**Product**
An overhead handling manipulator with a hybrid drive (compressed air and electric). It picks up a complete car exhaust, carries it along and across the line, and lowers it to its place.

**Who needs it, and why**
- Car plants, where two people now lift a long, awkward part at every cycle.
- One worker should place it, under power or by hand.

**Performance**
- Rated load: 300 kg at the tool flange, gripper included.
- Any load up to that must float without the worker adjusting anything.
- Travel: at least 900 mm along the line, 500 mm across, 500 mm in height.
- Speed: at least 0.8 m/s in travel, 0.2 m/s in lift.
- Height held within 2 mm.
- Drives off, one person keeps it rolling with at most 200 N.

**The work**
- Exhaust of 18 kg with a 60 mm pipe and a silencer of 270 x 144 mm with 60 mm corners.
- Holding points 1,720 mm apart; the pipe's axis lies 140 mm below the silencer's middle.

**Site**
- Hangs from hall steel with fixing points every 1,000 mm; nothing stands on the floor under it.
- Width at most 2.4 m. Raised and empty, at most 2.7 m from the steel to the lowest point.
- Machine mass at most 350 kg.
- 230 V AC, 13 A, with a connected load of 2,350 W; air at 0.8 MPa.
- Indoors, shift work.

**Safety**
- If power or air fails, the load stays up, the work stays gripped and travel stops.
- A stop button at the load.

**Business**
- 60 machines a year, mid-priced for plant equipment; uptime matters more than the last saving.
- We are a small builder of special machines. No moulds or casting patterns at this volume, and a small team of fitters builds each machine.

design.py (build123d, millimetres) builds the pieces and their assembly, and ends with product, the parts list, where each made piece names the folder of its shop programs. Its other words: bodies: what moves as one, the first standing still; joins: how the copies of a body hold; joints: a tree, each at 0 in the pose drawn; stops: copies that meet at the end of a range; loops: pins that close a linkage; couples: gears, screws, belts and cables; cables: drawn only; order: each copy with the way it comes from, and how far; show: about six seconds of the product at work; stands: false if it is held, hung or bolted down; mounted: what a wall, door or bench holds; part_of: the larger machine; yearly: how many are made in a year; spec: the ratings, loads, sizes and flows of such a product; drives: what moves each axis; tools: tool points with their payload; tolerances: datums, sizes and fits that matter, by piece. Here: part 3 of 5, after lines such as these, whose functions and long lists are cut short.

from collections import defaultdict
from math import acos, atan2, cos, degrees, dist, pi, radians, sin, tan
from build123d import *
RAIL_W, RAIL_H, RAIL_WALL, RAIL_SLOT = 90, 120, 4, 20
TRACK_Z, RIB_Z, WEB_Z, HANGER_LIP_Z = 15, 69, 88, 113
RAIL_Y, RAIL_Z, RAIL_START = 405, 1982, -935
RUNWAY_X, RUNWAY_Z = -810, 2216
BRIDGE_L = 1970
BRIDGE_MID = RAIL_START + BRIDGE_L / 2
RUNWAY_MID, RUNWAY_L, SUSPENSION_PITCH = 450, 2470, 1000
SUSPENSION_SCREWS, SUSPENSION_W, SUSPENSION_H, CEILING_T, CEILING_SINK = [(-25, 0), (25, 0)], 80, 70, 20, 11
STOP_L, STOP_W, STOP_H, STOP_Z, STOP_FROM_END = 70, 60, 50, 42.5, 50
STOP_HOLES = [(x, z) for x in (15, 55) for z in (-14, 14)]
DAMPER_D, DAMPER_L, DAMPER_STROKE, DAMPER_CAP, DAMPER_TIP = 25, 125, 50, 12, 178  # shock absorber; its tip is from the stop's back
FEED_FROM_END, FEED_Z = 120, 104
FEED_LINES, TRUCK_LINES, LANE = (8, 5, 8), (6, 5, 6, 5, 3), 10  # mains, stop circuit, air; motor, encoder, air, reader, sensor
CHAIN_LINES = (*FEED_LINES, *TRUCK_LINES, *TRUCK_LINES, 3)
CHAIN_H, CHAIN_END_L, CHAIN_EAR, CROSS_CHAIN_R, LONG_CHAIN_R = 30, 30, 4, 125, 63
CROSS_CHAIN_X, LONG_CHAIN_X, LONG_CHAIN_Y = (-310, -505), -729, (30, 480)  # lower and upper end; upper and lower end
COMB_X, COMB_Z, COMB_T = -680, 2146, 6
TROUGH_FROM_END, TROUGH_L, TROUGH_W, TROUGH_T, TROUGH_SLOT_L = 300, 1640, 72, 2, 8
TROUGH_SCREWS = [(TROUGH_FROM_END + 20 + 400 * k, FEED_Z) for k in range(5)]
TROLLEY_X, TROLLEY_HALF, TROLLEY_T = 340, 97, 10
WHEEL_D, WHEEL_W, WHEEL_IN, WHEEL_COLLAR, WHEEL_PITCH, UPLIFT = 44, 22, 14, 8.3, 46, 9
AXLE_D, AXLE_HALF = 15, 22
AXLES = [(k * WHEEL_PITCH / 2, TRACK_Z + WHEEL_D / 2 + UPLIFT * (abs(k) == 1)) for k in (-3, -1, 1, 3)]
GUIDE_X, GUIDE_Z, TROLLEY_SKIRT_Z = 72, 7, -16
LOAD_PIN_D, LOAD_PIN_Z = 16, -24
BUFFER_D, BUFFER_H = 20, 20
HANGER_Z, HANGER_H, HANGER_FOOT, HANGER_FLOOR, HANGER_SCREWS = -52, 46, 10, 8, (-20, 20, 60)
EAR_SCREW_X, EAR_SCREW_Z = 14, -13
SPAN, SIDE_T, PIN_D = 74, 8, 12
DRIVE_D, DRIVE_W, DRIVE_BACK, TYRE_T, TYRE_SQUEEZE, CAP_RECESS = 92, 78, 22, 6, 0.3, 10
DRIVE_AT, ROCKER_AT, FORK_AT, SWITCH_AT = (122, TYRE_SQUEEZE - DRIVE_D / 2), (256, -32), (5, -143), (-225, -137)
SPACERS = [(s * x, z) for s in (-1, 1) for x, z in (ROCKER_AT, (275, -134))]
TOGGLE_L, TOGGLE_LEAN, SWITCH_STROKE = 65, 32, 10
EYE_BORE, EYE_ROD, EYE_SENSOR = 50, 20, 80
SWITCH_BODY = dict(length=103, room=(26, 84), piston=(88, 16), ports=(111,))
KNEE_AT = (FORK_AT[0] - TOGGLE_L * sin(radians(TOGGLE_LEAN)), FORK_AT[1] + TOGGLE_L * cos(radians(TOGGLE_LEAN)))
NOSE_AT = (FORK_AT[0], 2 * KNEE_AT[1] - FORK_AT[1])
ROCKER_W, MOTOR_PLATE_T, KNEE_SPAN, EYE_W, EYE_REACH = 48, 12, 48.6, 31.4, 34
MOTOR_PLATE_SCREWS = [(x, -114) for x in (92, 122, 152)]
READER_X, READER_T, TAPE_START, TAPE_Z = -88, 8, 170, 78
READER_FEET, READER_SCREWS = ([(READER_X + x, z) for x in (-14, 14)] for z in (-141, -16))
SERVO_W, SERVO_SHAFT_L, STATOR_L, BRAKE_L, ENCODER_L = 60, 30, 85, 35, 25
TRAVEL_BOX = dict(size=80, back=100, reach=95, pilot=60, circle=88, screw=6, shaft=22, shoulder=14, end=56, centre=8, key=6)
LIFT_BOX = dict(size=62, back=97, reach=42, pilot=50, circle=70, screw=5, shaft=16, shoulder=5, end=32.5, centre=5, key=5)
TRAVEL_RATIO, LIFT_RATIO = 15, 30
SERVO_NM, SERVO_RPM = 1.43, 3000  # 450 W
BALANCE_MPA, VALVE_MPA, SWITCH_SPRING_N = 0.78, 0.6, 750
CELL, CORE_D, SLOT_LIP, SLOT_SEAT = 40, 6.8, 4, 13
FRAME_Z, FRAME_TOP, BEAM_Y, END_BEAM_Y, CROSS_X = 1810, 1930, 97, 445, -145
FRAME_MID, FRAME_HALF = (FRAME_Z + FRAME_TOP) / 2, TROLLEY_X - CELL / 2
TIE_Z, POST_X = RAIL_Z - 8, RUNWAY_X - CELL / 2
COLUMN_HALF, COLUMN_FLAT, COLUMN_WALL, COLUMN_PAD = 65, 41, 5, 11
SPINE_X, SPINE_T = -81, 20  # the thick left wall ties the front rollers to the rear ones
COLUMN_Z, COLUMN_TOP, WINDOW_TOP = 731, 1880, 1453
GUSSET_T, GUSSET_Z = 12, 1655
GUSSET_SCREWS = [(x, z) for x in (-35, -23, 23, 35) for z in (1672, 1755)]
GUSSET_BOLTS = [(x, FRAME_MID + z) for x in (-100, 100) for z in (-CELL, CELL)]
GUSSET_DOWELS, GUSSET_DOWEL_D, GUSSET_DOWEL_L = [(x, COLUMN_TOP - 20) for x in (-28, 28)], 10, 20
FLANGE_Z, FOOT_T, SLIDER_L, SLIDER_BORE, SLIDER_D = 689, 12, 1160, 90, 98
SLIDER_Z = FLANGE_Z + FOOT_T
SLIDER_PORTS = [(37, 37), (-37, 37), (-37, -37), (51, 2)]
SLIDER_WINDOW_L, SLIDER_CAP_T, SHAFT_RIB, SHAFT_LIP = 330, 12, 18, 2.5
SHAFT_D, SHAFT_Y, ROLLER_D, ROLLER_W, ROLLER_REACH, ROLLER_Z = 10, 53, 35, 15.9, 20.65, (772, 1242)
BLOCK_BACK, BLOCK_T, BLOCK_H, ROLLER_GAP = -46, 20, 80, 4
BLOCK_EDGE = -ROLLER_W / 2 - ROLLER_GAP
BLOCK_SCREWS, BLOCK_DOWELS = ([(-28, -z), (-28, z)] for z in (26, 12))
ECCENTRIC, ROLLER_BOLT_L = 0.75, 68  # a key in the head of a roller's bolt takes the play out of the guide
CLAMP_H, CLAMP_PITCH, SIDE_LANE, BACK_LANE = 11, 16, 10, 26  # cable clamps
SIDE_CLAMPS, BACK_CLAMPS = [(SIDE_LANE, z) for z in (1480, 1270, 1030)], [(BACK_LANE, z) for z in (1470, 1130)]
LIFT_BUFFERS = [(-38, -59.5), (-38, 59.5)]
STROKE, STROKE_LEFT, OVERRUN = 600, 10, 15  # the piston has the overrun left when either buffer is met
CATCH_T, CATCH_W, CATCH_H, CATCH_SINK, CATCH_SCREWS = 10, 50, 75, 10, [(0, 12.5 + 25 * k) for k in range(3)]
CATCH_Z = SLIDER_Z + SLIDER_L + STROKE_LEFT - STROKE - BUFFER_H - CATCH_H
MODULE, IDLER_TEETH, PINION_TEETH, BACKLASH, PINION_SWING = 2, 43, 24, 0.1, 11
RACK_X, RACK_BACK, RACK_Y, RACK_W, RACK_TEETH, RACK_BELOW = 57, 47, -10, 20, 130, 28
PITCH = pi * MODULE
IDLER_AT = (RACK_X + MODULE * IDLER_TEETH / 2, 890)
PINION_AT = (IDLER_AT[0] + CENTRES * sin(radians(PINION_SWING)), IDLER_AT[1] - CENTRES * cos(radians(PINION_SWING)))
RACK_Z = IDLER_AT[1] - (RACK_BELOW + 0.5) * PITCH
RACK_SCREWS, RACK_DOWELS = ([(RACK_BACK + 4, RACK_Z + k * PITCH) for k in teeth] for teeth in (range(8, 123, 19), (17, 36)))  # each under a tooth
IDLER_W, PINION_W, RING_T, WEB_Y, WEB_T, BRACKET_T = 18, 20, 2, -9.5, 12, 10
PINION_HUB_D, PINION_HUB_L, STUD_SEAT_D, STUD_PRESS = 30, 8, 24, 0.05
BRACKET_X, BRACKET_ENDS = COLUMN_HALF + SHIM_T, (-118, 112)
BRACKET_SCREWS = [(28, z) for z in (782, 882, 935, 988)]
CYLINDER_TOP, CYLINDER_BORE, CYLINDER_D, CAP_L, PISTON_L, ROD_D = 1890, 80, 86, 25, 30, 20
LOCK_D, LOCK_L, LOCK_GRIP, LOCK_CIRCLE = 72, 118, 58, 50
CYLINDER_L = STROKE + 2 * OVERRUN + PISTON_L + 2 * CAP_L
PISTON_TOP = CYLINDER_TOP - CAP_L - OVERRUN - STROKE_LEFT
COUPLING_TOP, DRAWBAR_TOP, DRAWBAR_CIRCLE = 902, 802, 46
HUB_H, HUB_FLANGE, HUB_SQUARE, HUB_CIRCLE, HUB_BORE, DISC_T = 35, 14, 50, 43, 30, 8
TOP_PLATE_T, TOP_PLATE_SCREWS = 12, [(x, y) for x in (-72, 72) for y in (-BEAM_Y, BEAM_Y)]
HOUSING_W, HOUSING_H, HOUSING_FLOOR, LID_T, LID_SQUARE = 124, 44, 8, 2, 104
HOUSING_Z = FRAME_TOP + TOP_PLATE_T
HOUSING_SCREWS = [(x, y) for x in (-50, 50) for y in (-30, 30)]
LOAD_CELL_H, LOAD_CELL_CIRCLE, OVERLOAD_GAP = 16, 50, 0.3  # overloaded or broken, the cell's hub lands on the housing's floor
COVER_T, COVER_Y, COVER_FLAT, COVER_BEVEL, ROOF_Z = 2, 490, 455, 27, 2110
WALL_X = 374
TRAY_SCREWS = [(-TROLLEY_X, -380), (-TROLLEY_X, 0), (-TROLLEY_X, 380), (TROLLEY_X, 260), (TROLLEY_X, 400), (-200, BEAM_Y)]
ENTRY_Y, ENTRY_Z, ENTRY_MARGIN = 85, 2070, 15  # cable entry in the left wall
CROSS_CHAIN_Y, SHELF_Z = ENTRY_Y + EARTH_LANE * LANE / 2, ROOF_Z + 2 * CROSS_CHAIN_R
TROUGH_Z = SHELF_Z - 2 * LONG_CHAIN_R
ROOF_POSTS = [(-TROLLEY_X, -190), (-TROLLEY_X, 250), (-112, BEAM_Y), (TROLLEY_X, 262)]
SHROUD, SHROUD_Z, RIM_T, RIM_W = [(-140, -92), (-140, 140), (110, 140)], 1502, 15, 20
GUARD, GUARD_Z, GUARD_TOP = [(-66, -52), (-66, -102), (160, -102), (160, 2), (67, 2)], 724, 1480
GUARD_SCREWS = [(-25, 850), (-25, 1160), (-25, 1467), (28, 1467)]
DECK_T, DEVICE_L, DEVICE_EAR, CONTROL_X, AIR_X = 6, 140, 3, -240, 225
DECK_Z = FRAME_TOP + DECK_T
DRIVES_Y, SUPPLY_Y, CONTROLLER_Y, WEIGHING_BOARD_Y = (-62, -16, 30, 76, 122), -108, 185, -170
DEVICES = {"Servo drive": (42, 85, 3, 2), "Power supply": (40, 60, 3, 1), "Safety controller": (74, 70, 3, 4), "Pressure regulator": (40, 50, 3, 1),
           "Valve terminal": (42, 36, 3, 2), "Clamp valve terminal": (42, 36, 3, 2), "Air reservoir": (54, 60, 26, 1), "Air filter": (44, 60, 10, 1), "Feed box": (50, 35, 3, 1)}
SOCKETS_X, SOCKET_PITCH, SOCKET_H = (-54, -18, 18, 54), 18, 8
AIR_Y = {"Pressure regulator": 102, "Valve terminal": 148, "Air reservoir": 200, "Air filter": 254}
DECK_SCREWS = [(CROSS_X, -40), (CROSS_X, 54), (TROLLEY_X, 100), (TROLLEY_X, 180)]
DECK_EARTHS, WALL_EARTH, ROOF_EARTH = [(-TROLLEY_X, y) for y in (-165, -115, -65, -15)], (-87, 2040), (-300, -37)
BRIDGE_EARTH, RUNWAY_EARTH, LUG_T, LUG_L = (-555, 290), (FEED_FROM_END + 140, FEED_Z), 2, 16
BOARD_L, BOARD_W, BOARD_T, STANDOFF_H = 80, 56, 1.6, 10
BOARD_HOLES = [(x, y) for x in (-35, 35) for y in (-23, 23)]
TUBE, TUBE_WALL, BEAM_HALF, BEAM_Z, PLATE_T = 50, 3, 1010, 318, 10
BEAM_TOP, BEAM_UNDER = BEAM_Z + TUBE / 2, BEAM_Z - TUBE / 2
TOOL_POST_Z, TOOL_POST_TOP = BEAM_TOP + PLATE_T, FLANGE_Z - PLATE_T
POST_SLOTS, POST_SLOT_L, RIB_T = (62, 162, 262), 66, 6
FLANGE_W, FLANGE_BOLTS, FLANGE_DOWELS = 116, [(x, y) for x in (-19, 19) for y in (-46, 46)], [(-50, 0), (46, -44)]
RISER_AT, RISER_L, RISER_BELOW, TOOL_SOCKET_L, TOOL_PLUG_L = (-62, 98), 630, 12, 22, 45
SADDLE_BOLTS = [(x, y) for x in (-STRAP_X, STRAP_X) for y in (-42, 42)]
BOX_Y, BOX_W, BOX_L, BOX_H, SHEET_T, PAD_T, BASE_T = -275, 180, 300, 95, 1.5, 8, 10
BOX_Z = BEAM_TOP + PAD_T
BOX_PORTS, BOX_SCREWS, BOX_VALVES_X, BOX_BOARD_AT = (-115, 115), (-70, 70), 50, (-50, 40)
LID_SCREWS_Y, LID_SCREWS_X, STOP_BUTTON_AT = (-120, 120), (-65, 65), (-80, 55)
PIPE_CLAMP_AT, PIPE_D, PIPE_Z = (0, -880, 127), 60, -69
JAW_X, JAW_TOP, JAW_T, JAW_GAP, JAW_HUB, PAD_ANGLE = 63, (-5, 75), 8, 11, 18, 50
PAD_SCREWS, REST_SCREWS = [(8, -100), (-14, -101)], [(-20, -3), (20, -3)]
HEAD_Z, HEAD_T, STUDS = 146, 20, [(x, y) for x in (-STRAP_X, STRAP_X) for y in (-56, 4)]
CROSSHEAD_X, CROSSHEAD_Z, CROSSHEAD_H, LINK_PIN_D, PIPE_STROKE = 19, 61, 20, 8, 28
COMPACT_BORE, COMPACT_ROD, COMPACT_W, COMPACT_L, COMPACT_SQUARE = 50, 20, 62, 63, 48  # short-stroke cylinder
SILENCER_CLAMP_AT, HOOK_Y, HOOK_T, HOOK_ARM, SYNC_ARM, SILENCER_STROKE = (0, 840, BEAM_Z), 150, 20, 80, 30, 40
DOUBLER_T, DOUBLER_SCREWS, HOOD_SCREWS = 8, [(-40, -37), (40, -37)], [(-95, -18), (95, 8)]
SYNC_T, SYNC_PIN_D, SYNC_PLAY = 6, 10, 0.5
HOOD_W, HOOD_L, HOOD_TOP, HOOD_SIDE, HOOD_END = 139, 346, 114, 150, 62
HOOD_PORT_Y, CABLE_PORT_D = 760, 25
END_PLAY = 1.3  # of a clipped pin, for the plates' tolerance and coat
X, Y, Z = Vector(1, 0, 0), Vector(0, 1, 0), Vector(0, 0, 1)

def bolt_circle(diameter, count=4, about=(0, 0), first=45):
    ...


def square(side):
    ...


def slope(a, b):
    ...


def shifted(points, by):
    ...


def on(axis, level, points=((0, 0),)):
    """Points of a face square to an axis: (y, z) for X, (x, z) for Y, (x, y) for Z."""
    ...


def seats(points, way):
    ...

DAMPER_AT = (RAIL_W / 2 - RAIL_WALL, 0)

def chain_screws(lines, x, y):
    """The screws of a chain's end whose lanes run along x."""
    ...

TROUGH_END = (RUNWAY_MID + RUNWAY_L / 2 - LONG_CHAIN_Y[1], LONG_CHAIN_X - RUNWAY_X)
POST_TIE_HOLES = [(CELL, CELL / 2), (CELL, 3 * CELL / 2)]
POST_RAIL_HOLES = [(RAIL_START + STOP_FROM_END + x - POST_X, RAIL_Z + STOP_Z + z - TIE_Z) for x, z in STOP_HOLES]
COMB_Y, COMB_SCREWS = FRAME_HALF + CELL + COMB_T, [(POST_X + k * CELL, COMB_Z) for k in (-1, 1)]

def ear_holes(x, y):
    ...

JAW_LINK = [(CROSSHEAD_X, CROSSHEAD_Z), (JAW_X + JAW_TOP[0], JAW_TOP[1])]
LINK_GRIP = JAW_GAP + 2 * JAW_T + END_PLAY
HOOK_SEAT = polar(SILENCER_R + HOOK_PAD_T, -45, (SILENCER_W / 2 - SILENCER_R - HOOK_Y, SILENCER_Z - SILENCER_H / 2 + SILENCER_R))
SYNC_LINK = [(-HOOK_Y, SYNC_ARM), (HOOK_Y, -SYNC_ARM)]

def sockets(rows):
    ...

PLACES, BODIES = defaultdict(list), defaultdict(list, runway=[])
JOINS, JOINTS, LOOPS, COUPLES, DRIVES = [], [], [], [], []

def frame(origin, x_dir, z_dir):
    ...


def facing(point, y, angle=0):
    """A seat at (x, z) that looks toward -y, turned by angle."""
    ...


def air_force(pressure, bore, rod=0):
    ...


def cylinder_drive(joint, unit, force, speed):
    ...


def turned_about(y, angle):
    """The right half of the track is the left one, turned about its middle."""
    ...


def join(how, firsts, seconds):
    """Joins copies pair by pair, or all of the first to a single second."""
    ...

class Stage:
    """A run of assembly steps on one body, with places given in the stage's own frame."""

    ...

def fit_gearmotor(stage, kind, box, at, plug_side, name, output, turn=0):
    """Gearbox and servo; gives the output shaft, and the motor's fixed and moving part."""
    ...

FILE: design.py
def trolley(body, at):
    s = Stage(body, at)
    web = s.put("Trolley plate", Pos())
    guides = s.put("Guide bearing", [Pos(x, 0, GUIDE_Z - 3) for x in (-GUIDE_X, GUIDE_X)], Y)
    dowels = s.put("Guide dowel", [Pos(x, 0, TROLLEY_SKIRT_Z) for x in (-GUIDE_X, GUIDE_X)], -Z, 50)
    join("press", dowels, guides)
    join("press", dowels, web)
    axles = s.fasten("Axle", on(Y, 0, AXLES), Y, 50)
    join("press", axles, web)
    for side in (-1, 1):
        wheels = s.fasten("Trolley wheel", on(Y, side * WHEEL_IN, AXLES), Y * side)
        bearings = s.fasten("Bearing 6001", on(Y, side * AXLE_HALF, AXLES), Y * side)
        join("press", bearings, wheels)
        join("press", bearings, axles)
        s.clips("Axle clip", on(Y, side * (AXLE_HALF + 8.1), AXLES), Y * side, Z)
    s.fasten("Buffer", [(TROLLEY_HALF, 0, STOP_Z)], X)
    return s


def eye_cylinder(stage, kind, at, reach, name, stroke):
    """A cylinder from its rear eye at the origin to its rod eye at x = reach, as a group."""
    s = Stage(f"{name} cylinder", stage.at * at)
    unit = s.step(s.add(f"{kind} cylinder", Pos()) + s.add(f"{kind} piston", Pos(), f"{name} rod"))
    s.put("Rod eye", Pos(reach, 0, 0), X, body=f"{name} rod")
    s.joint(name, "slide", s.body, (reach / 2, 0, 0), -X, [0, stroke], f"{name} rod")
    return s, unit


def friction_drive(name, body, at):
    """Side plates, rocker, gearmotor, wheel, and the toggle that presses the wheel on the rail."""
    s, half = Stage(body, at), SPAN / 2
    rocker, fork, knee, wheel = (f"{name} {part}" for part in ("rocker", "fork", "toggle link", "wheel"))
    r = Stage(rocker, at)
    r.put("Motor plate", Pos(0, ROCKER_W / 2, 0))
    shaft, motor = fit_gearmotor(r, "Travel", TRAVEL_BOX, facing(DRIVE_AT, ROCKER_W / 2 + MOTOR_PLATE_T, 180), -1, name, wheel)
    r.fasten("Cap screw M6x20", on(Y, ROCKER_W / 2 + 6, bolt_circle(TRAVEL_BOX["circle"], about=DRIVE_AT)), -Y)
    r.put("Rocker", Pos(), -Y, 60)
    r.fasten("Button screw M8x20", on(Y, ROCKER_W / 2 + MOTOR_PLATE_T - 5, MOTOR_PLATE_SCREWS), Y)
    hub, tyre = (r.put(piece, facing(DRIVE_AT, DRIVE_BACK, 180), -Y, 90, wheel) for piece in ("Drive hub", "Drive tyre"))
    join("glue", tyre, hub)
    r.put("Wheel cap", facing(DRIVE_AT, DRIVE_BACK - DRIVE_W + CAP_RECESS), -Y, body=wheel)
    r.fasten("Cap screw M8x45", on(Y, DRIVE_BACK - DRIVE_W + CAP_RECESS - 6, [DRIVE_AT]), -Y, 60, wheel)
    # The toggle hangs on the rocker's nose
    upper = slope(KNEE_AT, NOSE_AT)
    r.put("Knee pin", facing(NOSE_AT, KNEE_SPAN / 2), -Y, 60, knee)
    r.put("Toggle link", facing(KNEE_AT, KNEE_SPAN / 2 + SIDE_T, upper), Y, 20, knee)
    r.put("Toggle fork", facing(FORK_AT, 0, slope(FORK_AT, KNEE_AT)), -Y, 60, fork)
    lean, reach = slope(SWITCH_AT, KNEE_AT), dist(SWITCH_AT, KNEE_AT)
    cylinder, switch = eye_cylinder(s, "Switchover", facing(SWITCH_AT, 0, lean) * Rot(180, 0, 0), reach, f"{name} switchover", SWITCH_STROKE)
    r.take(cylinder.body, cylinder, -X, 60)
    r.put("Knee pin", facing(KNEE_AT, KNEE_SPAN / 2), -Y, 60, knee)
    r.put("Toggle link", facing(KNEE_AT, -KNEE_SPAN / 2, upper), -Y, body=knee)
    for side in (-1, 1):
        r.fasten("Button screw M6x20", on(Y, side * (KNEE_SPAN / 2 + SIDE_T), [KNEE_AT, NOSE_AT]), Y * side, 25, knee)
    # The frame: pins on the inner plate, the rocker over them, then the outer plate
    pins = SPACERS + [FORK_AT, SWITCH_AT]
    s.put("Side plate", Pos(0, half, 0))
    s.put("Pivot pin", [facing(p, half) for p in pins], -Y)
    s.fasten("Button screw M6x20", on(Y, half + SIDE_T, pins), Y)
    s.put("Short sleeve", [facing(p, half) for p in (FORK_AT, ROCKER_AT)], -Y, 80)
    s.put("Long sleeve", facing(SWITCH_AT, half), -Y, 80)
    s.take(rocker, r, -Y, 260)
    s.put("Short sleeve", [facing(p, -ROCKER_W / 2 - 0.2) for p in (FORK_AT, ROCKER_AT)], -Y)
    s.put("Long sleeve", facing(SWITCH_AT, -EYE_W / 2 - 0.2), -Y)
    s.put("Reader bracket", facing((0, 0), half + SIDE_T + READER_T), -Z, 160)
    s.fasten("Button screw M6x16", on(Y, half, READER_FEET), -Y, 90)
    s.put("Code reader", Pos(0, half + SIDE_T + READER_T, 0), Z)
    s.fasten("Button screw M6x16", on(Y, half + SIDE_T, READER_SCREWS), -Y)
    s.put("Side plate", Pos(0, -half - SIDE_T, 0), -Y)
    s.fasten("Button screw M6x20", on(Y, -half - SIDE_T, pins), -Y)
    for part, parent, point in ((rocker, body, ROCKER_AT), (fork, body, FORK_AT), (knee, fork, KNEE_AT), (cylinder.body, body, SWITCH_AT), (wheel, rocker, DRIVE_AT)):
        s.joint(part, "hinge", parent, *on(Y, 0, [point]), -Y)
    s.loop(knee, rocker, *on(Y, 0, [NOSE_AT]), Y)
    s.loop(f"{name} switchover rod", knee, *on(Y, 0, [KNEE_AT]), Y)
    # The cylinder's spring presses the wheel on and air frees it, so without power or air the motor's brake holds the travel.
    cylinder_drive(f"{name} switchover", switch, SWITCH_SPRING_N, 50)
    return s, tyre, motor


def fit_travel_unit(stage, name, at):
    """Two hangers, the friction drive between them, and a trolley pinned in each."""
    s, half = Stage(stage.body, at, stage.steps), SPAN / 2 + SIDE_T
    s.put("Hanger", [Pos(side * TROLLEY_X, 0, HANGER_Z) for side in (-1, 1)], Z)
    s.fasten("Cap screw M8x30" if stage.body == "bridge" else "Cap screw M8x20", [(side * TROLLEY_X, y, HANGER_Z + HANGER_FOOT) for side in (-1, 1) for y in HANGER_SCREWS], Z, 70)
    drive, tyre, motor = friction_drive(name, stage.body, at)
    s.take(f"{name} drive", drive, Z, 200)
    for face in (-1, 1):
        s.fasten("Button screw M6x20", [(side * (TROLLEY_X - EAR_SCREW_X), face * half, EAR_SCREW_Z) for side in (-1, 1)], Y * face)
    for side, end in ((-1, "trailing"), (1, "leading")):
        s.take(f"{name} {end} trolley", trolley(stage.body, at * frame((side * TROLLEY_X, 0, 0), X * side, Z)), Z, 60)
    pins = [(side * TROLLEY_X, LOAD_PIN_Z) for side in (-1, 1)]
    s.put("Load pin", seats(on(Y, -half, pins), Y), -Y, 100)
    for x, z in pins:
        s.clips("Load pin clip", [(x, half + END_PLAY + 0.05, z)], Y, X * x)
    return tyre, motor


def fit_device(stage, piece, at):
    s = Stage(stage.body, stage.at * at, stage.steps)
    s.put(piece, Pos(), Z, 100)
    s.fasten("Button screw M4x8", on(Z, DEVICE_EAR, ear_holes(0, 0)), Z, 100)


def fit_earth_lugs(s, points, face, toward, in_sheet=False):
    s.put("Earth lug", [frame(p, toward, face) for p in points], face, 15)
    if in_sheet:
        s.fasten("Button screw M4x8", [p - face * COVER_T for p in points], -face, 15)
        s.fasten("Nut M4", [p + face * LUG_T for p in points], face, 15)
    else:
        s.fasten("Button screw M4x8", [p + face * LUG_T for p in points], face, 15)


def fit_chain_end(stage, piece, lines, at, sheet=0):
    s, screws = Stage(stage.body, stage.at * at, stage.steps), chain_screws(lines, 0, 0)
    s.put(piece, Pos(), Z)
    s.fasten("Button screw M4x12", on(Z, CHAIN_EAR, screws), Z)
    if sheet:
        s.fasten("Nut M4", on(Z, -sheet, screws), -Z, 15)


def fit_board(stage, piece, at):
    s = Stage(stage.body, stage.at * at, stage.steps)
    s.fasten("Board standoff", on(Z, 0, BOARD_HOLES), Z)
    s.put(piece, Pos(0, 0, STANDOFF_H), Z)
    s.fasten("Cap screw M3x8", on(Z, STANDOFF_H + BOARD_T, BOARD_HOLES), Z)


def fit_frame(s):
    """The frame closes round the column, whose dowels enter both gussets; gives the column."""
    levels = [FRAME_MID + k * CELL for k in (-1, 0, 1)]
    hangers = [(x, side * (RAIL_Y - y)) for x in (-TROLLEY_X, TROLLEY_X) for side in (-1, 1) for y in HANGER_SCREWS]

    def member(piece, at, lies_on, length):
        """A profile with the slot nuts that its top and bottom will need."""
        m, along = Stage("carriage"), at.z_axis.direction
        m.put(piece, at)
        for level, face, points in ((FRAME_TOP, Z, hangers + ROOF_POSTS + DECK_SCREWS + TOP_PLATE_SCREWS), (FRAME_Z, -Z, TRAY_SCREWS)):
            if mine := [p for p in points if lies_on(*p)]:
                m.slot_nuts(on(Z, level, mine), face, along, length)
        return m

    c = Stage("carriage")
    column = c.put("Column", Pos(0, 0, COLUMN_Z))
    for side in (-1, 1):
        join("press", c.fasten("Gusset dowel", on(Y, side * (COLUMN_HALF - GUSSET_DOWEL_L / 2), GUSSET_DOWELS), Y * side), column)
    s.take("cross piece", member("Cross piece", frame((CROSS_X, CELL / 2 - BEAM_Y, FRAME_MID), -X, Y), lambda x, y: x == CROSS_X, 160))
    for side, name in ((-1, "front main beam"), (1, "rear main beam")):
        m = member("Main beam", frame((-FRAME_HALF, side * BEAM_Y, FRAME_MID), Y, X), lambda x, y: y == side * BEAM_Y, 560)
        m.slot_nuts(on(Y, side * (COLUMN_HALF + GUSSET_T), GUSSET_BOLTS), Y * -side, X, 450)
        m.put("Gusset", frame((0, side * (COLUMN_HALF + GUSSET_T), GUSSET_Z), X * -side, Z), Y * -side)
        m.fasten("Cap screw M8x22", on(Y, side * COLUMN_HALF, GUSSET_BOLTS), Y * -side)
        s.take(name, m, Y * side, 60)
        s.put("Joint plate", frame((CROSS_X, side * (BEAM_Y + CELL / 2), FRAME_MID), X, Y * side), Y * side)
        s.fasten("Cap screw M8x65", [(CROSS_X, side * (BEAM_Y + CELL / 2 + 6), z) for z in levels], Y * side, 80)
        if side < 0:
            s.take("column", c, Y, 60)
        s.fasten("Cap screw M5x16", on(Y, side * (COLUMN_HALF + GUSSET_T - 6), GUSSET_SCREWS), Y * side)
    for side, name in ((-1, "left end beam"), (1, "right end beam")):
        s.take(name, member("End beam", frame((side * TROLLEY_X, -END_BEAM_Y, FRAME_MID), X * side, Y), lambda x, y: x == side * TROLLEY_X, 2 * END_BEAM_Y), X * side, 60)
        s.fasten("Cap screw M8x45", [(side * (TROLLEY_X + CELL / 2 - SLOT_SEAT), y, z) for y in (-BEAM_Y, BEAM_Y) for z in levels], X * side, 70)
    return column


def weighing_head():
    """The balance cylinder, hung by hub and stem on the load cell in its housing."""
    s, disc = Stage("carriage"), CYLINDER_TOP + HUB_H
    cylinder = s.add("Balance cylinder", Pos(0, 0, CYLINDER_TOP)) + s.add("Balance piston", Pos(0, 0, PISTON_TOP), "slider")
    s.step(cylinder)
    s.put("Rod lock", Pos(0, 0, CYLINDER_TOP - CYLINDER_L - LOCK_L), -Z, 340)
    s.fasten("Cap screw M5x70", on(Z, CYLINDER_TOP - CYLINDER_L - LOCK_GRIP, bolt_circle(LOCK_CIRCLE)), -Z, 350)
    s.put("Balance hub", Pos(0, 0, CYLINDER_TOP), Z)
    s.fasten("Cap screw M6x20", on(Z, CYLINDER_TOP + HUB_FLANGE - 6, square(HUB_SQUARE)), Z, 60)
    s.put("Balance stem", Pos(0, 0, disc), Z)
    s.fasten("Cap screw M5x16", on(Z, disc + DISC_T, bolt_circle(HUB_CIRCLE, 6, first=0)), Z, 80)
    h, cell = Stage("carriage"), HOUSING_Z + HOUSING_FLOOR
    h.put("Top plate", Pos(0, 0, FRAME_TOP))
    h.put("Balance housing", Pos(0, 0, HOUSING_Z), Z)
    h.fasten("Cap screw M8x45", on(Z, HOUSING_Z + HOUSING_H - 10, HOUSING_SCREWS), Z, 60)
    h.put("Load cell", Pos(0, 0, cell), Z)
    h.fasten("Cap screw M4x20", on(Z, cell + LOAD_CELL_H - 3, bolt_circle(LOAD_CELL_CIRCLE)), Z, 50)
    s.take("weighing housing", h, Z, 70)
    for k in range(2):
        s.put("Thin nut M16", Pos(0, 0, cell + LOAD_CELL_H + 8 * k), Z)
    s.put("Balance lid", Pos(0, 0, HOUSING_Z + HOUSING_H), Z)
    s.fasten("Button screw M4x8", on(Z, HOUSING_Z + HOUSING_H + LID_T, square(LID_SQUARE)), Z)
    return s, cylinder

def fit_column(s, column):
    s.fasten("Buffer", on(Z, COLUMN_Z, LIFT_BUFFERS), -Z)
    for face, points in ((-X, on(X, SPINE_X, SIDE_CLAMPS)), (Y, on(Y, COLUMN_HALF, BACK_CLAMPS))):
        s.put("Cable clamp", [frame(p, Z, face) for p in points], face)
        s.fasten("Button screw M4x16", [p + face * CLAMP_H for p in points], face)
    catch = Stage("carriage", Pos(SPINE_X + SPINE_T, 0, CATCH_Z))
    block = catch.put("Catch block", Pos())
    join("glue", catch.put("Catch pad", Pos(0, 0, CATCH_H), Z), block)
    s.take("catch", catch, -Z, 560)
    s.fasten("Button screw M8x20", on(X, SPINE_X + CATCH_SINK, shifted(CATCH_SCREWS, (0, CATCH_Z))), -X)
    m, top = Stage("slider"), SLIDER_Z + SLIDER_L
    slider = m.put("Slider", Pos(0, 0, SLIDER_Z))
    for side in (-1, 1):
        join("crimp", m.put("Guide shaft", Pos(0, side * SHAFT_Y, SLIDER_Z), Y * side, 20), slider)
    m.put("Rack", Pos(RACK_X, RACK_Y, RACK_Z), -Y)
    join("press", m.fasten("Rack dowel", on(Y, RACK_Y - RACK_W + 30, RACK_DOWELS), -Y), slider)
    m.fasten("Cap screw M4x30", on(Y, RACK_Y - RACK_W, RACK_SCREWS), -Y)
    m.put("Slider cap", Pos(0, 0, top), Z)
    m.fasten("Button screw M8x30", on(Z, top + SLIDER_CAP_T, SLIDER_PORTS[:3]), Z)
    s.take("slider", m, Z, FRAME_TOP - SLIDER_Z + 10)
    for side in (-1, 1):
        axles = [(side * (SHAFT_Y + ROLLER_REACH), z) for z in ROLLER_Z]
        for k, (y, z) in enumerate(axles):
            r = Stage("carriage")
            r.put("Roller block", frame((0, side * COLUMN_HALF, z), X, Z * side))
            r.fasten("Roller spacer", [(BLOCK_EDGE, y, z)], X)
            r.fasten("Track roller", [(0, y, z + ECCENTRIC)], X)
            r.put("Roller bolt", frame((ROLLER_W / 2, y, z), Z, X), X, 80)
            r.fasten("Washer M10", [(BLOCK_BACK, y, z)], -X)
            r.fasten("Roller nut", [(BLOCK_BACK - 2, y, z)], -X)
            s.take(f"guide roller {k + side + 2}", r, Y * side, 30)
        dowels, screws = ([p for z in ROLLER_Z for p in shifted(points, (0, z))] for points in (BLOCK_DOWELS, BLOCK_SCREWS))
        join("press", s.fasten("Block dowel", on(Y, side * (COLUMN_HALF + BLOCK_T - 30), dowels), Y * side), column)
        s.fasten("Cap screw M8x20", on(Y, side * (COLUMN_HALF + BLOCK_T - 10), screws), Y * side)
    head, cylinder = weighing_head()
    s.take("weighing head", head, Z, 1080)
    s.fasten("Cap screw M8x22", on(Z, HOUSING_Z, TOP_PLATE_SCREWS), Z)
    s.put("Thin nut M16", Pos(0, 0, COUPLING_TOP), -Z, 220, "slider")
    s.put("Rod coupling", Pos(0, 0, DRAWBAR_TOP), -Z, 220, "slider")
    s.put("Drawbar", Pos(0, 0, SLIDER_Z), -Z, 120, "slider")
    foot = s.put("Slider foot", Pos(0, 0, FLANGE_Z), -Z, body="slider")
    s.fasten("Button screw M8x20", on(Z, FLANGE_Z + 5, bolt_circle(DRAWBAR_CIRCLE)), -Z, body="slider")
    s.fasten("Button screw M8x30", on(Z, FLANGE_Z + 5, SLIDER_PORTS), -Z, body="slider")
    join("press", s.put("Flange dowel", [Pos(x, y, FLANGE_Z - 8) for x, y in FLANGE_DOWELS], -Z, body="slider"), foot)
    c = Stage("slider", Pos(*RISER_AT, FLANGE_Z))
    c.put("Cable riser", Pos(0, 0, -RISER_BELOW))
    c.put("Conduit nut", Pos(0, 0, FOOT_T), -Z)
    s.take("cable riser", c, Z, 40)
    s.put("Tool socket", Pos(*RISER_AT, FLANGE_Z - TOOL_SOCKET_L), -Z, body="slider")
    return cylinder


def fit_lift_drive(stage):
    s, toward = Stage("carriage"), slope(IDLER_AT, PINION_AT)
    phase = toward + 180 + (toward + 180) * IDLER_TEETH / PINION_TEETH + 180 / PINION_TEETH
    bracket = s.put("Gear bracket", Pos(0, 0, IDLER_AT[1]))
    join("press", s.put("Idler stud", facing(IDLER_AT, WEB_Y + WEB_T), Y), bracket)
    _, motor = fit_gearmotor(s, "Lift", LIFT_BOX, facing(PINION_AT, WEB_Y + WEB_T, 90), 1, "lift", "pinion", phase - 90)
    s.fasten("Cap screw M5x16", on(Y, WEB_Y + 5.5, bolt_circle(LIFT_BOX["circle"], about=PINION_AT)), -Y)
    teeth, back = WEB_Y + WEB_T - LIFT_BOX["shoulder"] - PINION_HUB_L, WEB_Y - RING_T
    pinion = s.put("Pinion", facing(PINION_AT, teeth, phase), -Y, body="pinion")
    s.put("Pinion washer", facing(PINION_AT, teeth - PINION_W), -Y, body="pinion")
    s.fasten("Cap screw M5x16", on(Y, teeth - PINION_W - 3, [PINION_AT]), -Y, body="pinion")
    g = Stage("carriage")
    idler = g.put("Idler gear", facing(IDLER_AT, back, 180), body="idler")
    for y, way in ((back, Y), (back - IDLER_W + 8, -Y)):
        outer = g.add("Idler bearing outer ring", facing(IDLER_AT, y), "idler")
        g.step(outer + g.add("Idler bearing inner ring", facing(IDLER_AT, y)), way, 20)
        join("press", outer, idler)
        if way == Y:
            g.put("Support ring", facing(IDLER_AT, back - 8), -Y)
    s.take("idler", g, -Y, 50)
    s.put("Support ring", facing(IDLER_AT, back - IDLER_W), -Y)
    s.put("Stud washer", facing(IDLER_AT, back - IDLER_W - RING_T), -Y)
    s.fasten("Button screw M6x16", on(Y, back - IDLER_W - RING_T - 3, [IDLER_AT]), -Y)
    stage.put("Bracket shim", frame((COLUMN_HALF, 0, IDLER_AT[1]), Y, X), X)
    stage.take("lift drive", s, X, 60)
    stage.fasten("Button screw M8x20", on(X, BRACKET_X + BRACKET_T, BRACKET_SCREWS), X)
    for name, point in (("idler", IDLER_AT), ("pinion", PINION_AT)):
        s.joint(name, "hinge", "carriage", *on(Y, back - IDLER_W / 2, [point]), -Y)
    COUPLES.append({"follows": "idler", "drive": "lift", "ratio": -360 / (PITCH * IDLER_TEETH), "between": idler + ["Rack-1"]})
    COUPLES.append({"follows": "pinion", "drive": "idler", "ratio": -IDLER_TEETH / PINION_TEETH, "between": pinion + idler})
    return motor


def fit_controls(s):
    for deck in ("Control deck", "Air deck"):
        s.put(deck, Pos(0, 0, FRAME_TOP), Z, 150)
    s.fasten("Button screw M8x16", on(Z, DECK_Z, DECK_SCREWS), Z)
    for y in DRIVES_Y:
        fit_device(s, "Servo drive", Pos(CONTROL_X, y, DECK_Z))
    fit_device(s, "Power supply", Pos(CONTROL_X, SUPPLY_Y, DECK_Z))
    fit_device(s, "Safety controller", Pos(CONTROL_X, CONTROLLER_Y, DECK_Z))
    fit_board(s, "Weighing board", Pos(CONTROL_X, WEIGHING_BOARD_Y, DECK_Z))
    for piece, y in AIR_Y.items():
        fit_device(s, piece, Pos(AIR_X, y, DECK_Z))
    fit_earth_lugs(s, on(Z, DECK_Z, DECK_EARTHS), Z, Y)
    s.fasten("Post stud", on(Z, DECK_Z + 13, ROOF_POSTS), Z)
    s.fasten("Roof post", on(Z, DECK_Z, ROOF_POSTS), Z)


def fit_covers(stage):
    s = Stage("carriage")
    tray = s.put("Cover tray", Pos(0, 0, FRAME_Z))
    shroud = s.put("Shroud", Pos(0, 0, SHROUD_Z), -Z)
    join("weld", s.put("Shroud rim", Pos(0, 0, SHROUD_Z - RIM_T), -Z), shroud)
    join("weld", s.put("Left wall", Pos(0, 0, FRAME_Z), -X) + s.put("Right wall", Pos(0, 0, FRAME_Z), X) + shroud, tray)  # TIG stitches
    fit_earth_lugs(s, on(X, COVER_T - WALL_X, [WALL_EARTH]), X, -Z, in_sheet=True)
    stage.steps += [{"group": "cover", "steps": s.steps}, {"put": ["@cover"], "path": [[0, 0, FRAME_Z - ROOF_Z - 30], [-COVER_Y - 200, COVER_Y + 200, 0]]}]
    stage.fasten("Button screw M8x12", on(Z, FRAME_Z - COVER_T, TRAY_SCREWS), -Z)
    stage.put("Cable entry", Pos(-WALL_X, 0, FRAME_Z), Z, 70)
    roof = Stage("carriage")
    roof.put("Cover roof", Pos(0, 0, ROOF_Z))
    fit_earth_lugs(roof, on(Z, ROOF_Z - COVER_T, [ROOF_EARTH]), -Z, -X, in_sheet=True)
    fit_chain_end(roof, "Cross chain end", CHAIN_LINES, Pos(CROSS_CHAIN_X[0], CROSS_CHAIN_Y, ROOF_Z), COVER_T)
    stage.take("roof", roof, Z, 60)
    stage.fasten("Button screw M8x16", on(Z, ROOF_Z, ROOF_POSTS), Z)


def fit_guard(stage):
    g = Stage("carriage")
    guard = g.put("Column guard", Pos(0, 0, GUARD_Z))
    join("weld", g.put("Guard floor", Pos(0, 0, GUARD_Z - COVER_T), -Z) + g.put("Guard lid", Pos(0, 0, GUARD_TOP), Z), guard)  # TIG stitches
    stage.fasten("Hood standoff", on(Y, -COLUMN_HALF, GUARD_SCREWS), -Y)
    stage.take("guard", g, -Y, 120)
    stage.fasten("Button screw M6x16", on(Y, GUARD[1][1], GUARD_SCREWS), -Y)


def fit_end_stop(stage, name, at, side):
    """A block with its shock absorber, pushed into the rail's end at x = 0 and against its wall on one side."""
    s = Stage(stage.body, stage.at * at * frame((STOP_FROM_END, side * (RAIL_W / 2 - RAIL_WALL), STOP_Z), X, Z * -side))
    nose = seats(on(X, DAMPER_TIP - DAMPER_CAP - DAMPER_STROKE, [DAMPER_AT]), X)
    s.put("End stop", Pos())
    s.step(s.add("Shock absorber", nose) + s.add("Shock absorber rod", nose), X, DAMPER_L + 10)
    s.fasten("Absorber nut", on(X, STOP_L, [DAMPER_AT]), X, 120)
    Stage(s.body, s.at, stage.steps).take(f"{name} stop", s, -X, STOP_FROM_END + DAMPER_TIP + 10)


def fit_bridge(stage):
    """Both rails go over the carriage's trolleys; then each end gets its stops, posts, tie and travel unit."""
    for turn, name in ((0, "front rail"), (180, "rear rail")):
        r = Stage("bridge", turned_about(0, turn) * Pos(RAIL_START, -RAIL_Y, RAIL_Z))
        girder = r.put("Bridge rail", Pos())
        join("glue", r.put("Bridge code tape", frame((TAPE_START, RAIL_W / 2, TAPE_Z), X, Y), Y), girder)
        stage.take(name, r, -X, 1510)
    units = {}
    for turn, hand in ((0, "left"), (180, "right")):
        s, f = Stage("bridge", turned_about(0, turn), stage.steps), Stage("bridge", turned_about(0, turn))
        f.put("Cross tie", frame((POST_X + CELL, -FRAME_HALF, TIE_Z + CELL), -X, Y))
        for side, end in ((-1, "near"), (1, "far")):
            f.put("Bridge post", frame((POST_X, side * TROLLEY_X, TIE_Z), -Y, Z), Y * side)
            f.fasten("Cap screw M8x45", on(Y, side * (FRAME_HALF + CELL - SLOT_SEAT), shifted(POST_TIE_HOLES, (POST_X, TIE_Z))), Y * side, 70)
            fit_end_stop(s, f"{hand} {end} bridge", Pos(RAIL_START, side * RAIL_Y, RAIL_Z), -side)
        s.take(f"{hand} end truck", f, -X, 180)
        for side in (-1, 1):
            s.fasten("Cap screw M8x45", on(Y, side * (FRAME_HALF + SLOT_SEAT), shifted(POST_RAIL_HOLES, (POST_X, TIE_Z))), Y * -side, 70)
        if hand == "left":
            s.slot_nuts(on(Y, COMB_Y - COMB_T, COMB_SCREWS), Y, Z, 50)
        units[hand] = fit_travel_unit(s, hand, s.at * frame((RUNWAY_X, 0, RUNWAY_Z), Y, Z))
    fit_cable_bracket(Stage("bridge", Pos(), stage.steps))
    return units


def fit_cable_bracket(s):
    b = Stage("bridge")
    bracket = b.put("Cable bracket", Pos(0, 0, COMB_Z))
    join("snap", b.put("Cable grip", facing((COMB_X, COMB_Z), COMB_Y), -Y, 20), bracket)
    fit_chain_end(b, "Cross chain end", CHAIN_LINES, Pos(CROSS_CHAIN_X[1], CROSS_CHAIN_Y, SHELF_Z))
    fit_chain_end(b, "Long chain end", FEED_LINES, frame((LONG_CHAIN_X, LONG_CHAIN_Y[0], SHELF_Z), Y, Z))
    fit_earth_lugs(b, on(Z, SHELF_Z, [BRIDGE_EARTH]), Z, -Y)
    s.take("cable bracket", b, Y, 400)
    s.fasten("Button screw M8x16", on(Y, COMB_Y, COMB_SCREWS), Y)


def fit_runways(stage):
    for turn, hand in ((0, "left"), (180, "right")):
        r = Stage("runway", turned_about(RUNWAY_MID, turn) * frame((RUNWAY_X, RUNWAY_MID + RUNWAY_L / 2, RUNWAY_Z), -Y, Z))
        track = r.put("Runway", Pos())
        join("glue", r.put("Runway code tape", frame((TAPE_START, -RAIL_W / 2, TAPE_Z), X, -Y), -Y), track)
        if hand == "left":
            fit_device(r, "Feed box", frame((FEED_FROM_END, RAIL_W / 2, FEED_Z), X, Y))
            fit_earth_lugs(r, on(Y, RAIL_W / 2, [RUNWAY_EARTH]), Y, -X)
            r.put("Chain trough", Pos(), Y)
            r.fasten("Button screw M4x8", on(Y, RAIL_W / 2 + TROUGH_T, TROUGH_SCREWS), Y)
            fit_chain_end(r, "Long chain end", FEED_LINES, Pos(*TROUGH_END, TROUGH_Z - RUNWAY_Z), TROUGH_T)
        # Rigid suspensions: two screws draw ceiling plate, block, the rail's lips and slot plate together
        places, top = [(RUNWAY_L / 2 + k * SUSPENSION_PITCH, 0) for k in (-1, 0, 1)], RAIL_H + SUSPENSION_H
        r.put("Slot plate", [Pos(p) for p in on(Z, HANGER_LIP_Z - 12, places)], X, RUNWAY_L)
        r.put("Suspension block", [Pos(p) for p in on(Z, RAIL_H, places)], Z)
        r.put("Ceiling plate", [Pos(p) for p in on(Z, top, places)], Z)
        r.fasten("Cap screw M10x100", on(Z, top + CEILING_T - CEILING_SINK, [p for place in places for p in shifted(SUSPENSION_SCREWS, place)]), Z, 120)
        stage.take(f"{hand} runway", r, Y, 1260)
        for end, at, side in (("first", Pos(), -1), ("second", frame((RUNWAY_L, 0, 0), -X, Z), 1)):
            s = Stage("runway", r.at * at, stage.steps)
            fit_end_stop(s, f"{hand} runway {end}", Pos(), side)
            s.fasten("Cap screw M8x20", on(Y, side * RAIL_W / 2, shifted(STOP_HOLES, (STOP_FROM_END, STOP_Z))), Y * side)


def fit_link_pin(s, point, body):
    s.put("Link pin", seats(on(Y, -LINK_GRIP / 2, [point]), Y), -Y, 70, body)
    s.clips("Link pin clip", on(Y, LINK_GRIP / 2 + 0.05, [point]), Y, X, body)


def pipe_clamp():
    at, half, hands = Pos(PIPE_CLAMP_AT), SPAN / 2, ((0, "right"), (180, "left"))
    s = Stage("slider", at)
    head = s.put("Clamp head", Pos(0, 0, HEAD_Z))
    join("weld", s.put("Clamp cheek", [facing((0, 0), y) for y in (-half, half + SIDE_T)], -Z), head)  # MAG fillets
    cylinder = s.step(s.add("Pipe clamp cylinder", Pos(0, 0, HEAD_Z)) + s.add("Pipe clamp piston", Pos(0, 0, HEAD_Z), "crosshead"), -Z, 170)
    s.fasten("Cap screw M6x80", on(Z, HEAD_Z - COMPACT_L, square(COMPACT_SQUARE)), -Z, 180)
    c = Stage("crosshead", at)
    c.put("Crosshead", Pos(0, 0, CROSSHEAD_Z))
    for turn, hand in hands:
        t = Stage(f"{hand} clamp link", at * Rot(0, 0, turn), c.steps)
        t.put("Clamp link", facing(JAW_LINK[0], 5, slope(*JAW_LINK)), X)
        fit_link_pin(t, JAW_LINK[0], t.body)
    s.take("crosshead", c, -Z, 100)
    s.fasten("Cap screw M10x30", on(Z, CROSSHEAD_Z - CROSSHEAD_H / 2), -Z, 110, "crosshead")
    s.put("Pipe rest", Pos(), -Z)
    s.joint("pipe clamp", "slide", "slider", (0, 0, HEAD_Z - COMPACT_L / 2), -Z, [0, PIPE_STROKE], "crosshead")
    for turn, hand in hands:
        jaw, tie = f"{hand} pipe jaw", f"{hand} clamp link"
        j, t = Stage(jaw, at * Rot(0, 0, turn)), Stage("slider", at * Rot(0, 0, turn), s.steps)
        bush = j.put("Jaw bush", facing((JAW_X, 0), half - 0.2))
        plates = j.put("Pipe jaw", facing((JAW_X, 0), JAW_GAP / 2 + JAW_T), Y)
        j.put("Jaw pad", facing((JAW_X, 0), JAW_GAP / 2), -Y)
        join("press", plates + j.put("Pipe jaw", facing((JAW_X, 0), -JAW_GAP / 2), -Y), bush)
        j.fasten("Cap screw M5x35", on(Y, -JAW_GAP / 2 - JAW_T, shifted(PAD_SCREWS, (JAW_X, 0))), -Y)
        j.fasten("Nut M5", on(Y, JAW_GAP / 2 + JAW_T, shifted(PAD_SCREWS, (JAW_X, 0))), Y)
        j.put("Pivot pin", facing((JAW_X, 0), half), -Y, 80, "slider")
        t.take(jaw, j, X, 90)
        fit_link_pin(t, JAW_LINK[1], tie)
        t.joint(jaw, "hinge", "slider", (JAW_X, 0, 0), -Y)
        t.joint(tie, "hinge", "crosshead", *on(Y, 0, JAW_LINK[:1]), -Y)
        t.loop(tie, jaw, *on(Y, 0, JAW_LINK[1:]), Y)
    for side in (-1, 1):
        s.fasten("Button screw M6x20", on(Y, side * (half + SIDE_T), [(-JAW_X, 0), (JAW_X, 0), *REST_SCREWS]), Y * side)
    cylinder_drive("pipe clamp", cylinder, air_force(VALVE_MPA, COMPACT_BORE, COMPACT_ROD), 60)  # it pulls the jaws shut
    return s


def fit_silencer_clamp(stage, doublers):
    at, half, face = Pos(SILENCER_CLAMP_AT), SPAN / 2, TUBE / 2 + DOUBLER_T
    s, jaws = Stage("slider", at, stage.steps), {}
    s.put("Silencer rest", Pos(), -Z)
    for side, doubler in zip((-1, 1), doublers):
        s.fasten("Button screw M6x20", on(X, side * face, DOUBLER_SCREWS), X * side)
        join("press", s.put("Flanged bush", seats(on(X, side * face, [(-HOOK_Y, 0), (HOOK_Y, 0)]), X * -side), X * side), [doubler])
    stage.put("Exhaust", Pos(Vector(PIPE_CLAMP_AT) + Z * PIPE_Z), -Z, 100)
    for turn, end in ((0, "rear"), (180, "front")):
        j = Stage(f"{end} silencer jaws", at * Rot(0, 0, turn) * Pos(0, HOOK_Y, 0), s.steps)
        j.put("Pivot pin", seats(on(X, -half), X), X, 80)
        for side in (-1, 1):
            middle = side * (half + HOOK_T / 2)
            jaws[end, side] = jaw = j.put("Silencer jaw", frame((middle - HOOK_T / 2, 0, 0), Y, X), X * side)
            join("glue", j.put("Hook pad", frame((middle, *HOOK_SEAT), Y + Z, Z - Y), X * side, 25), jaw)
            if side < 0:
                j.put("Long sleeve", seats([(-half, 0, HOOK_ARM)], X), Z)
                if end == "rear":
                    cylinder, unit = eye_cylinder(j, "Silencer clamp", frame((0, 0, HOOK_ARM), -Y, -X), 2 * HOOK_Y, "silencer clamp", SILENCER_STROKE)
                    j.take(cylinder.body, cylinder, Z, 60)
                    j.joint(cylinder.body, "hinge", j.body, (0, 0, HOOK_ARM), X)
                j.put("Long sleeve", seats([(half, 0, HOOK_ARM)], -X), Z)
                j.put("Pivot pin", seats([(-half, 0, HOOK_ARM)], X), X, 80)
            j.fasten("Button screw M6x30", on(X, side * (half + HOOK_T), [(0, 0), (0, HOOK_ARM)]), X * side)
        j.joint(j.body, "hinge", "slider", (0, 0, 0), X)
    s.loop("silencer clamp rod", "front silencer jaws", (0, -HOOK_Y, HOOK_ARM), X)
    s.put("Cross link", frame((-half - HOOK_T - SYNC_PLAY - SYNC_T, *SYNC_LINK[0]), (0, HOOK_Y, -SYNC_ARM), X), -X, body="cross link")
    for end, side, point in zip(("front", "rear"), (1, -1), SYNC_LINK):
        join("press", s.put("Cross link pin", seats(on(X, -half - HOOK_T, [point]), X), -X, body=f"{end} silencer jaws"), jaws[end, side])
    s.joint("cross link", "hinge", "front silencer jaws", *on(X, -half - HOOK_T, SYNC_LINK[:1]), X)
    s.loop("cross link", "rear silencer jaws", *on(X, -half - HOOK_T, SYNC_LINK[1:]), X)
    for side in (-1, 1):
        s.fasten("Hood standoff", on(X, side * face, HOOD_SCREWS), X * side)
    s.put("Clamp hood", Pos(0, 0, HOOD_TOP), Z, 160)
    for side in (-1, 1):
        s.fasten("Button screw M6x16", on(X, side * HOOD_W / 2, HOOD_SCREWS), X * side)
    cylinder_drive("silencer clamp", unit, air_force(VALVE_MPA, 50), 80)  # it pushes the jaws shut


def fit_valve_box(stage):
    s = Stage("slider", Pos(0, BOX_Y, BOX_Z), stage.steps)
    s.put("Box base", Pos(), Z)
    s.fasten("Button screw M6x16", [(0, y, BASE_T) for y in BOX_SCREWS], Z)
    s.fasten("Long grommet", [(0, y, BASE_T) for y in BOX_PORTS], Z)
    fit_device(s, "Clamp valve terminal", Pos(BOX_VALVES_X, 0, BASE_T) * Rot(0, 0, 90))
    fit_board(s, "Valve board", Pos(*BOX_BOARD_AT, BASE_T) * Rot(0, 0, 90))
    lid = Stage("slider", s.at)
    lid.put("Valve box", Pos(0, 0, BOX_H))
    lid.fasten("Stop button", on(X, -BOX_W / 2, [STOP_BUTTON_AT]), -X, 50)
    lid.fasten("Button nut", on(X, SHEET_T - BOX_W / 2, [STOP_BUTTON_AT]), X, 50)
    s.take("valve box", lid, Z, 110)
    s.fasten("Button screw M4x8", [(-BOX_W / 2, y, BASE_T / 2) for y in LID_SCREWS_Y], -X)
    s.fasten("Button screw M4x8", [(x, BOX_L / 2, BASE_T / 2) for x in LID_SCREWS_X], Y)


def gripper():
    s, (_, y, z) = Stage("slider"), SILENCER_CLAMP_AT
    beam = s.put("Gripper beam", Pos(0, 0, BEAM_Z))
    caps = [c for side in (-1, 1) for c in s.put("Beam cap", frame((0, side * BEAM_HALF, BEAM_Z), X, Y * side), Y * side)]
    doublers = [c for side, x in ((-1, -TUBE / 2 - DOUBLER_T), (1, TUBE / 2)) for c in s.put("Beam doubler", frame((x, y, z), Y, X), X * side)]
    join("weld", caps + doublers + s.put("Box pad", Pos(0, BOX_Y, BEAM_TOP), Z), beam)  # MAG fillets
    join("snap", s.put("Saddle grommet", frame((0, 0, BEAM_TOP), -Z, Y), Z) + s.fasten("Grommet", [(0, HOOD_PORT_Y, BEAM_TOP)], Z), beam)
    fit_silencer_clamp(s, doublers)
    fit_valve_box(s)
    s.take("pipe clamp", pipe_clamp(), -Y, 260)
    c, top = Stage("slider", Pos(PIPE_CLAMP_AT), s.steps), BEAM_TOP - PIPE_CLAMP_AT[2]
    c.fasten("Clamp stud", on(Z, top + 34, STUDS), Z, 80)
    c.put("Clamp strap", Pos(0, 0, top), Z)
    c.fasten("Nut M10", on(Z, top + PLATE_T, STUDS), Z)
    return s


def tool_post():
    s = Stage("slider")
    post = s.put("Tool post", Pos(0, 0, TOOL_POST_Z))
    flange, saddle = s.put("Tool flange", Pos(0, 0, TOOL_POST_TOP), Z), s.put("Saddle plate", Pos(0, 0, BEAM_TOP), -Z)
    join("weld", flange + saddle, post)  # MAG fillets
    for side in (-1, 1):
        upper = s.put("Post rib", [frame((side * TUBE / 2, y - side * RIB_T / 2, TOOL_POST_TOP), X * side, Y * side) for y in (-17, 17)], X * side)
        lower = s.put("Post rib", frame((-side * RIB_T / 2, side * TUBE / 2, TOOL_POST_Z), Y * side, X * side), Y * side)
        join("weld", upper + lower, post)
        join("weld", upper, flange)
        join("weld", lower, saddle)
    join("snap", s.put("Slot grommet", Pos(-TUBE / 2, 0, TOOL_POST_Z + POST_SLOTS[1]), -X), post)
    return s


main = Stage("carriage")
balance_cylinder = fit_column(main, fit_frame(main))
cross_units = {name: fit_travel_unit(main, name, frame((0, side * RAIL_Y, RAIL_Z), X * -side, Z)) for name, side in (("front", -1), ("rear", 1))}
fit_controls(main)
lift_motor = fit_lift_drive(main)
long_units = fit_bridge(main)
fit_runways(main)
main.take("tool post", tool_post(), -Z, 40)
main.fasten("Cap screw M10x20", on(Z, TOOL_POST_TOP, FLANGE_BOLTS), -Z, body="slider")
main.take("gripper", gripper(), -Z, 140)
main.put("Saddle strap", Pos(0, 0, BEAM_UNDER - PLATE_T), -Z, body="slider")
for point in on(Z, TOOL_POST_Z, SADDLE_BOLTS):
    main.steps.append({"put": main.add("Saddle bolt", Pos(point), "slider"), "path": [[0, 0, 110], [3 * point.X, 0, 0]]})
main.fasten("Nut M10", on(Z, BEAM_UNDER - PLATE_T, SADDLE_BOLTS), -Z, 15, "slider")  # lock nuts
main.put("Tool plug", Pos(*RISER_AT, FLANGE_Z - TOOL_SOCKET_L), -Z, body="slider")
fit_covers(main)
fit_guard(main)
# Each range ends where the buffers meet the shock absorbers; the controller stops short of that.
CROSS_RANGE, LONG_RANGE = ([middle + side * (length / 2 - STOP_FROM_END - DAMPER_TIP - BUFFER_H - TROLLEY_HALF - TROLLEY_X) for side in (-1, 1)]
                           for middle, length in ((BRIDGE_MID, BRIDGE_L), (RUNWAY_MID, RUNWAY_L)))
main.joint("long travel", "slide", "runway", (RUNWAY_X, TROLLEY_X, RUNWAY_Z + TRACK_Z), Y, LONG_RANGE, "bridge")
main.joint("cross travel", "slide", "bridge", (0, RAIL_Y, RAIL_Z + TRACK_Z), X, CROSS_RANGE, "carriage")
main.joint("lift", "slide", "carriage", (0, 0, IDLER_AT[1]), Z, [STROKE_LEFT - STROKE, STROKE_LEFT], "slider")


def nearest(piece, point):
    return f"{piece}-{1 + min(range(len(PLACES[piece])), key=lambda k: (PLACES[piece][k].position - point).length)}"


def travel_stops(joint, limits, rail_at, way):
    tips = [Vector(rail_at) + way * (side * (TROLLEY_X + TROLLEY_HALF)) for side in (-1, 1)]
    return [{"joint": joint, "at": at, "between": [nearest("Buffer", tip), nearest("Shock absorber rod", tip + way * at)]} for at, tip in zip(limits, tips)]


TRACTION = round(SERVO_NM * TRAVEL_RATIO * 0.9 / (DRIVE_D / 2000))
# Spring and toggle press a wheel on with 1160 N; in one direction the pull eases the rocker a little, and the tyre's grip ends the peak.
WHEEL_LOAD, TYRE_GRIP = 1160, 0.7
GRIP_LIMIT = round(TYRE_GRIP * WHEEL_LOAD / (1 - TYRE_GRIP * ROCKER_AT[1] / (ROCKER_AT[0] - DRIVE_AT[0])))
TRAVEL_SPEED = round(SERVO_RPM / 60 / TRAVEL_RATIO * pi * DRIVE_D)
# Each travel has a wheel under either rail; their code readers keep them in step.
for joint, track, units in (("long travel", "Runway", long_units), ("cross travel", "Bridge rail", cross_units)):
    for number, sense, (name, (tyre, motor)) in zip((1, 2), (1, -1), units.items()):
        COUPLES.append({"follows": f"{name} wheel", "drive": joint, "ratio": sense * 360 / (pi * DRIVE_D), "between": tyre + [f"{track}-{number}"], "friction": True})
        DRIVES.append({"joint": joint, "by": motor, "rated": TRACTION, "peak": GRIP_LIMIT, "speed": TRAVEL_SPEED, "brake": True})
# Air under the piston carries the weight, and the servo, held to 1.5 times its rated torque, sets the height through the rack.
# The cell weighs what the air carries, and the controller adds the servo's share from its current.
RACK_FORCE = round(SERVO_NM * LIFT_RATIO * 0.85 / (MODULE * PINION_TEETH / 2000))
LIFT_SPEED = round(SERVO_RPM / 60 / LIFT_RATIO * PITCH * PINION_TEETH)
DRIVES.append({"joint": "lift", "by": lift_motor, "rated": RACK_FORCE, "peak": round(1.5 * RACK_FORCE), "speed": LIFT_SPEED, "brake": True})
cylinder_drive("lift", balance_cylinder, air_force(BALANCE_MPA, CYLINDER_BORE, ROD_D), LIFT_SPEED)


# ---------------------------------------------------------------- cables and hoses
MAINS, MAINS_LINK, POWER = ((d, "black rubber") for d in (8, 7, 6))
SIGNAL, SENSE, CHAIN_BAND = (5, "dark grey rubber"), (3, "dark grey rubber"), (14, "black plastic")
EARTH = (3, "#6f9a1e plastic")  # green and yellow
AIR_MAIN, HOSE, PILOT = ((d, "#232f3d plastic") for d in (8, 6, 4))
CABLES, BEND = [], 3.3  # bend radius in diameters
BODY_OF = {name: body for body, names in BODIES.items() for name in names}


def via(body, *points):
    return [(body, Vector(p)) for p in points]


def level(z, *points, body="carriage"):
    return via(body, *on(Z, z, points))


def place_of(copy):
    piece, number = copy.rsplit("-", 1)
    return PLACES[piece][int(number) - 1]


def lead(copy, point, way, length):
    """A straight end that leaves a copy, in the piece's own coordinates."""
    return via(BODY_OF[copy], *((place_of(copy) * Pos(Vector(point) + way * along)).position for along in (0, length)))


def socket(copy, number, z=None, out=0):
    """From a unit's socket up to the level z, or so far out."""
    _, height, _, rows = DEVICES[copy.rsplit("-", 1)[0]]
    mouth = height + SOCKET_H
    return lead(copy, (*sockets(rows)[number], mouth), Z, z - place_of(copy).position.Z - mouth if z else out)


def header(copy, place, z):
    return lead(copy, (*place, BOARD_T), Z, z - place_of(copy).position.Z - BOARD_T)


def connect(kind, start, end, *runs):
    """A line from start to end along runs of corners; between one run and the next it hangs in a free loop."""
    (diameter, finish), runs, through = kind, list(runs) or [[]], []
    runs[0] = start + runs[0]
    runs[-1] = runs[-1] + end[::-1]
    for corners in runs:
        ways = [(b[1] - a[1]).normalized() for a, b in zip(corners, corners[1:])]
        through.append((*corners[0], ways[0]))
        for (body, corner), before, after in zip(corners[1:], ways, ways[1:]):
            if (reach := BEND * diameter * tan(radians(before.get_angle(after)) / 2)) > 0.3:
                through += [(body, corner - before * reach, before), (body, corner + after * reach, after)]
        through.append((*corners[-1], ways[-1]))
    CABLES.append({"d": diameter, "finish": finish, "through": [[body, [round(c, 1) for c in p], [round(c, 3) for c in way]] for body, p, way in through]})


def controller(number, z):
    return socket("Safety controller-1", number, z)


def motor_plug(number, length=24):
    return lead(f"Servo stator-{number}", (SERVO_W / 2 + 12, 0, 17 - STATOR_L), X, length)


def encoder_plug(number, length=24):
    return lead(f"Servo encoder-{number}", (SERVO_W / 2 + 12, 0, -STATOR_L - BRAKE_L - ENCODER_L / 2), X, length)


def reader_plug(number, length):
    return lead(f"Code reader-{number}", (READER_X, 46, 30), Y, length)


def eye_port(copy, x, length):
    return lead(copy, (x, -5, EYE_BORE / 2 + 6.5), -Y, length)


def switchover_port(number):
    return eye_port(f"Switchover cylinder-{number}", *SWITCH_BODY["ports"], 45)


def switchover_sensor(number):
    return eye_port(f"Switchover cylinder-{number}", EYE_SENSOR, 56)


def earth_lug(number):
    return lead(f"Earth lug-{number}", (LUG_L, 0, LUG_T), X, 12)


def to_bridge(k, inside=()):
    """Lane k: through the left wall's entry, back over the roof, and in the cross chain to the bridge's shelf."""
    y, (lower, upper), half = ENTRY_Y + k * LANE, CROSS_CHAIN_X, CHAIN_END_L / 2
    return ([*inside, *level(ENTRY_Z, (-336, y), (-410, y)), *level(ROOF_Z + CHAIN_H / 2, (-410, y), (lower + half, y))],
            level(SHELF_RUN, (upper + half, y), (upper - half, y), body="bridge"))


def to_end_truck(right, j, onward):
    """On from the shelf, down through the grip and behind the post; the right truck's lines go on in the rear rail's top slot."""
    n = right * len(TRUCK_LINES) + j
    (carriage, shelf), x, y = to_bridge(len(FEED_LINES) + n), COMB_X + n * LANE, COMB_Y + 26 + 8 * n
    shelf += level(SHELF_RUN, (x, shelf[-1][1].Y), (x, 322), body="bridge") + level(COMB_Z, (x, 322), (x, y), body="bridge")
    if not right:
        return carriage, shelf + via("bridge", (-900 - 8 * j, y, COMB_Z), (-900 - 8 * j, 230, 2236 + 8 * j), *onward)
    slot, start, end = (RAIL_Y - 13 + 6.5 * j, RAIL_Z + 102), RAIL_START - 26, RAIL_START + BRIDGE_L + 26 + 8 * j
    return carriage, shelf + via("bridge", (start, y, COMB_Z), (start, *slot), (end, *slot), (end, 330, COMB_Z), *onward)


def to_feed_box(k, inside=()):
    """On from the shelf in the long chain, and along its trough."""
    (carriage, shelf), x, (upper, lower), half = to_bridge(k, inside), LONG_CHAIN_X + (1 - k) * LANE, LONG_CHAIN_Y, CHAIN_END_L / 2
    under = feed_socket(k)[-1][1]
    return (carriage, shelf + level(SHELF_RUN, (x, ENTRY_Y + k * LANE), (x, upper - half), body="bridge"),
            level(TROUGH_Z + CHAIN_H / 2, (x, lower - half), (x, 1420), (under.X, 1500), (under.X, under.Y), body="runway"))


def feed_socket(k):
    return socket("Feed box-1", k, out=50 - LANE * k)
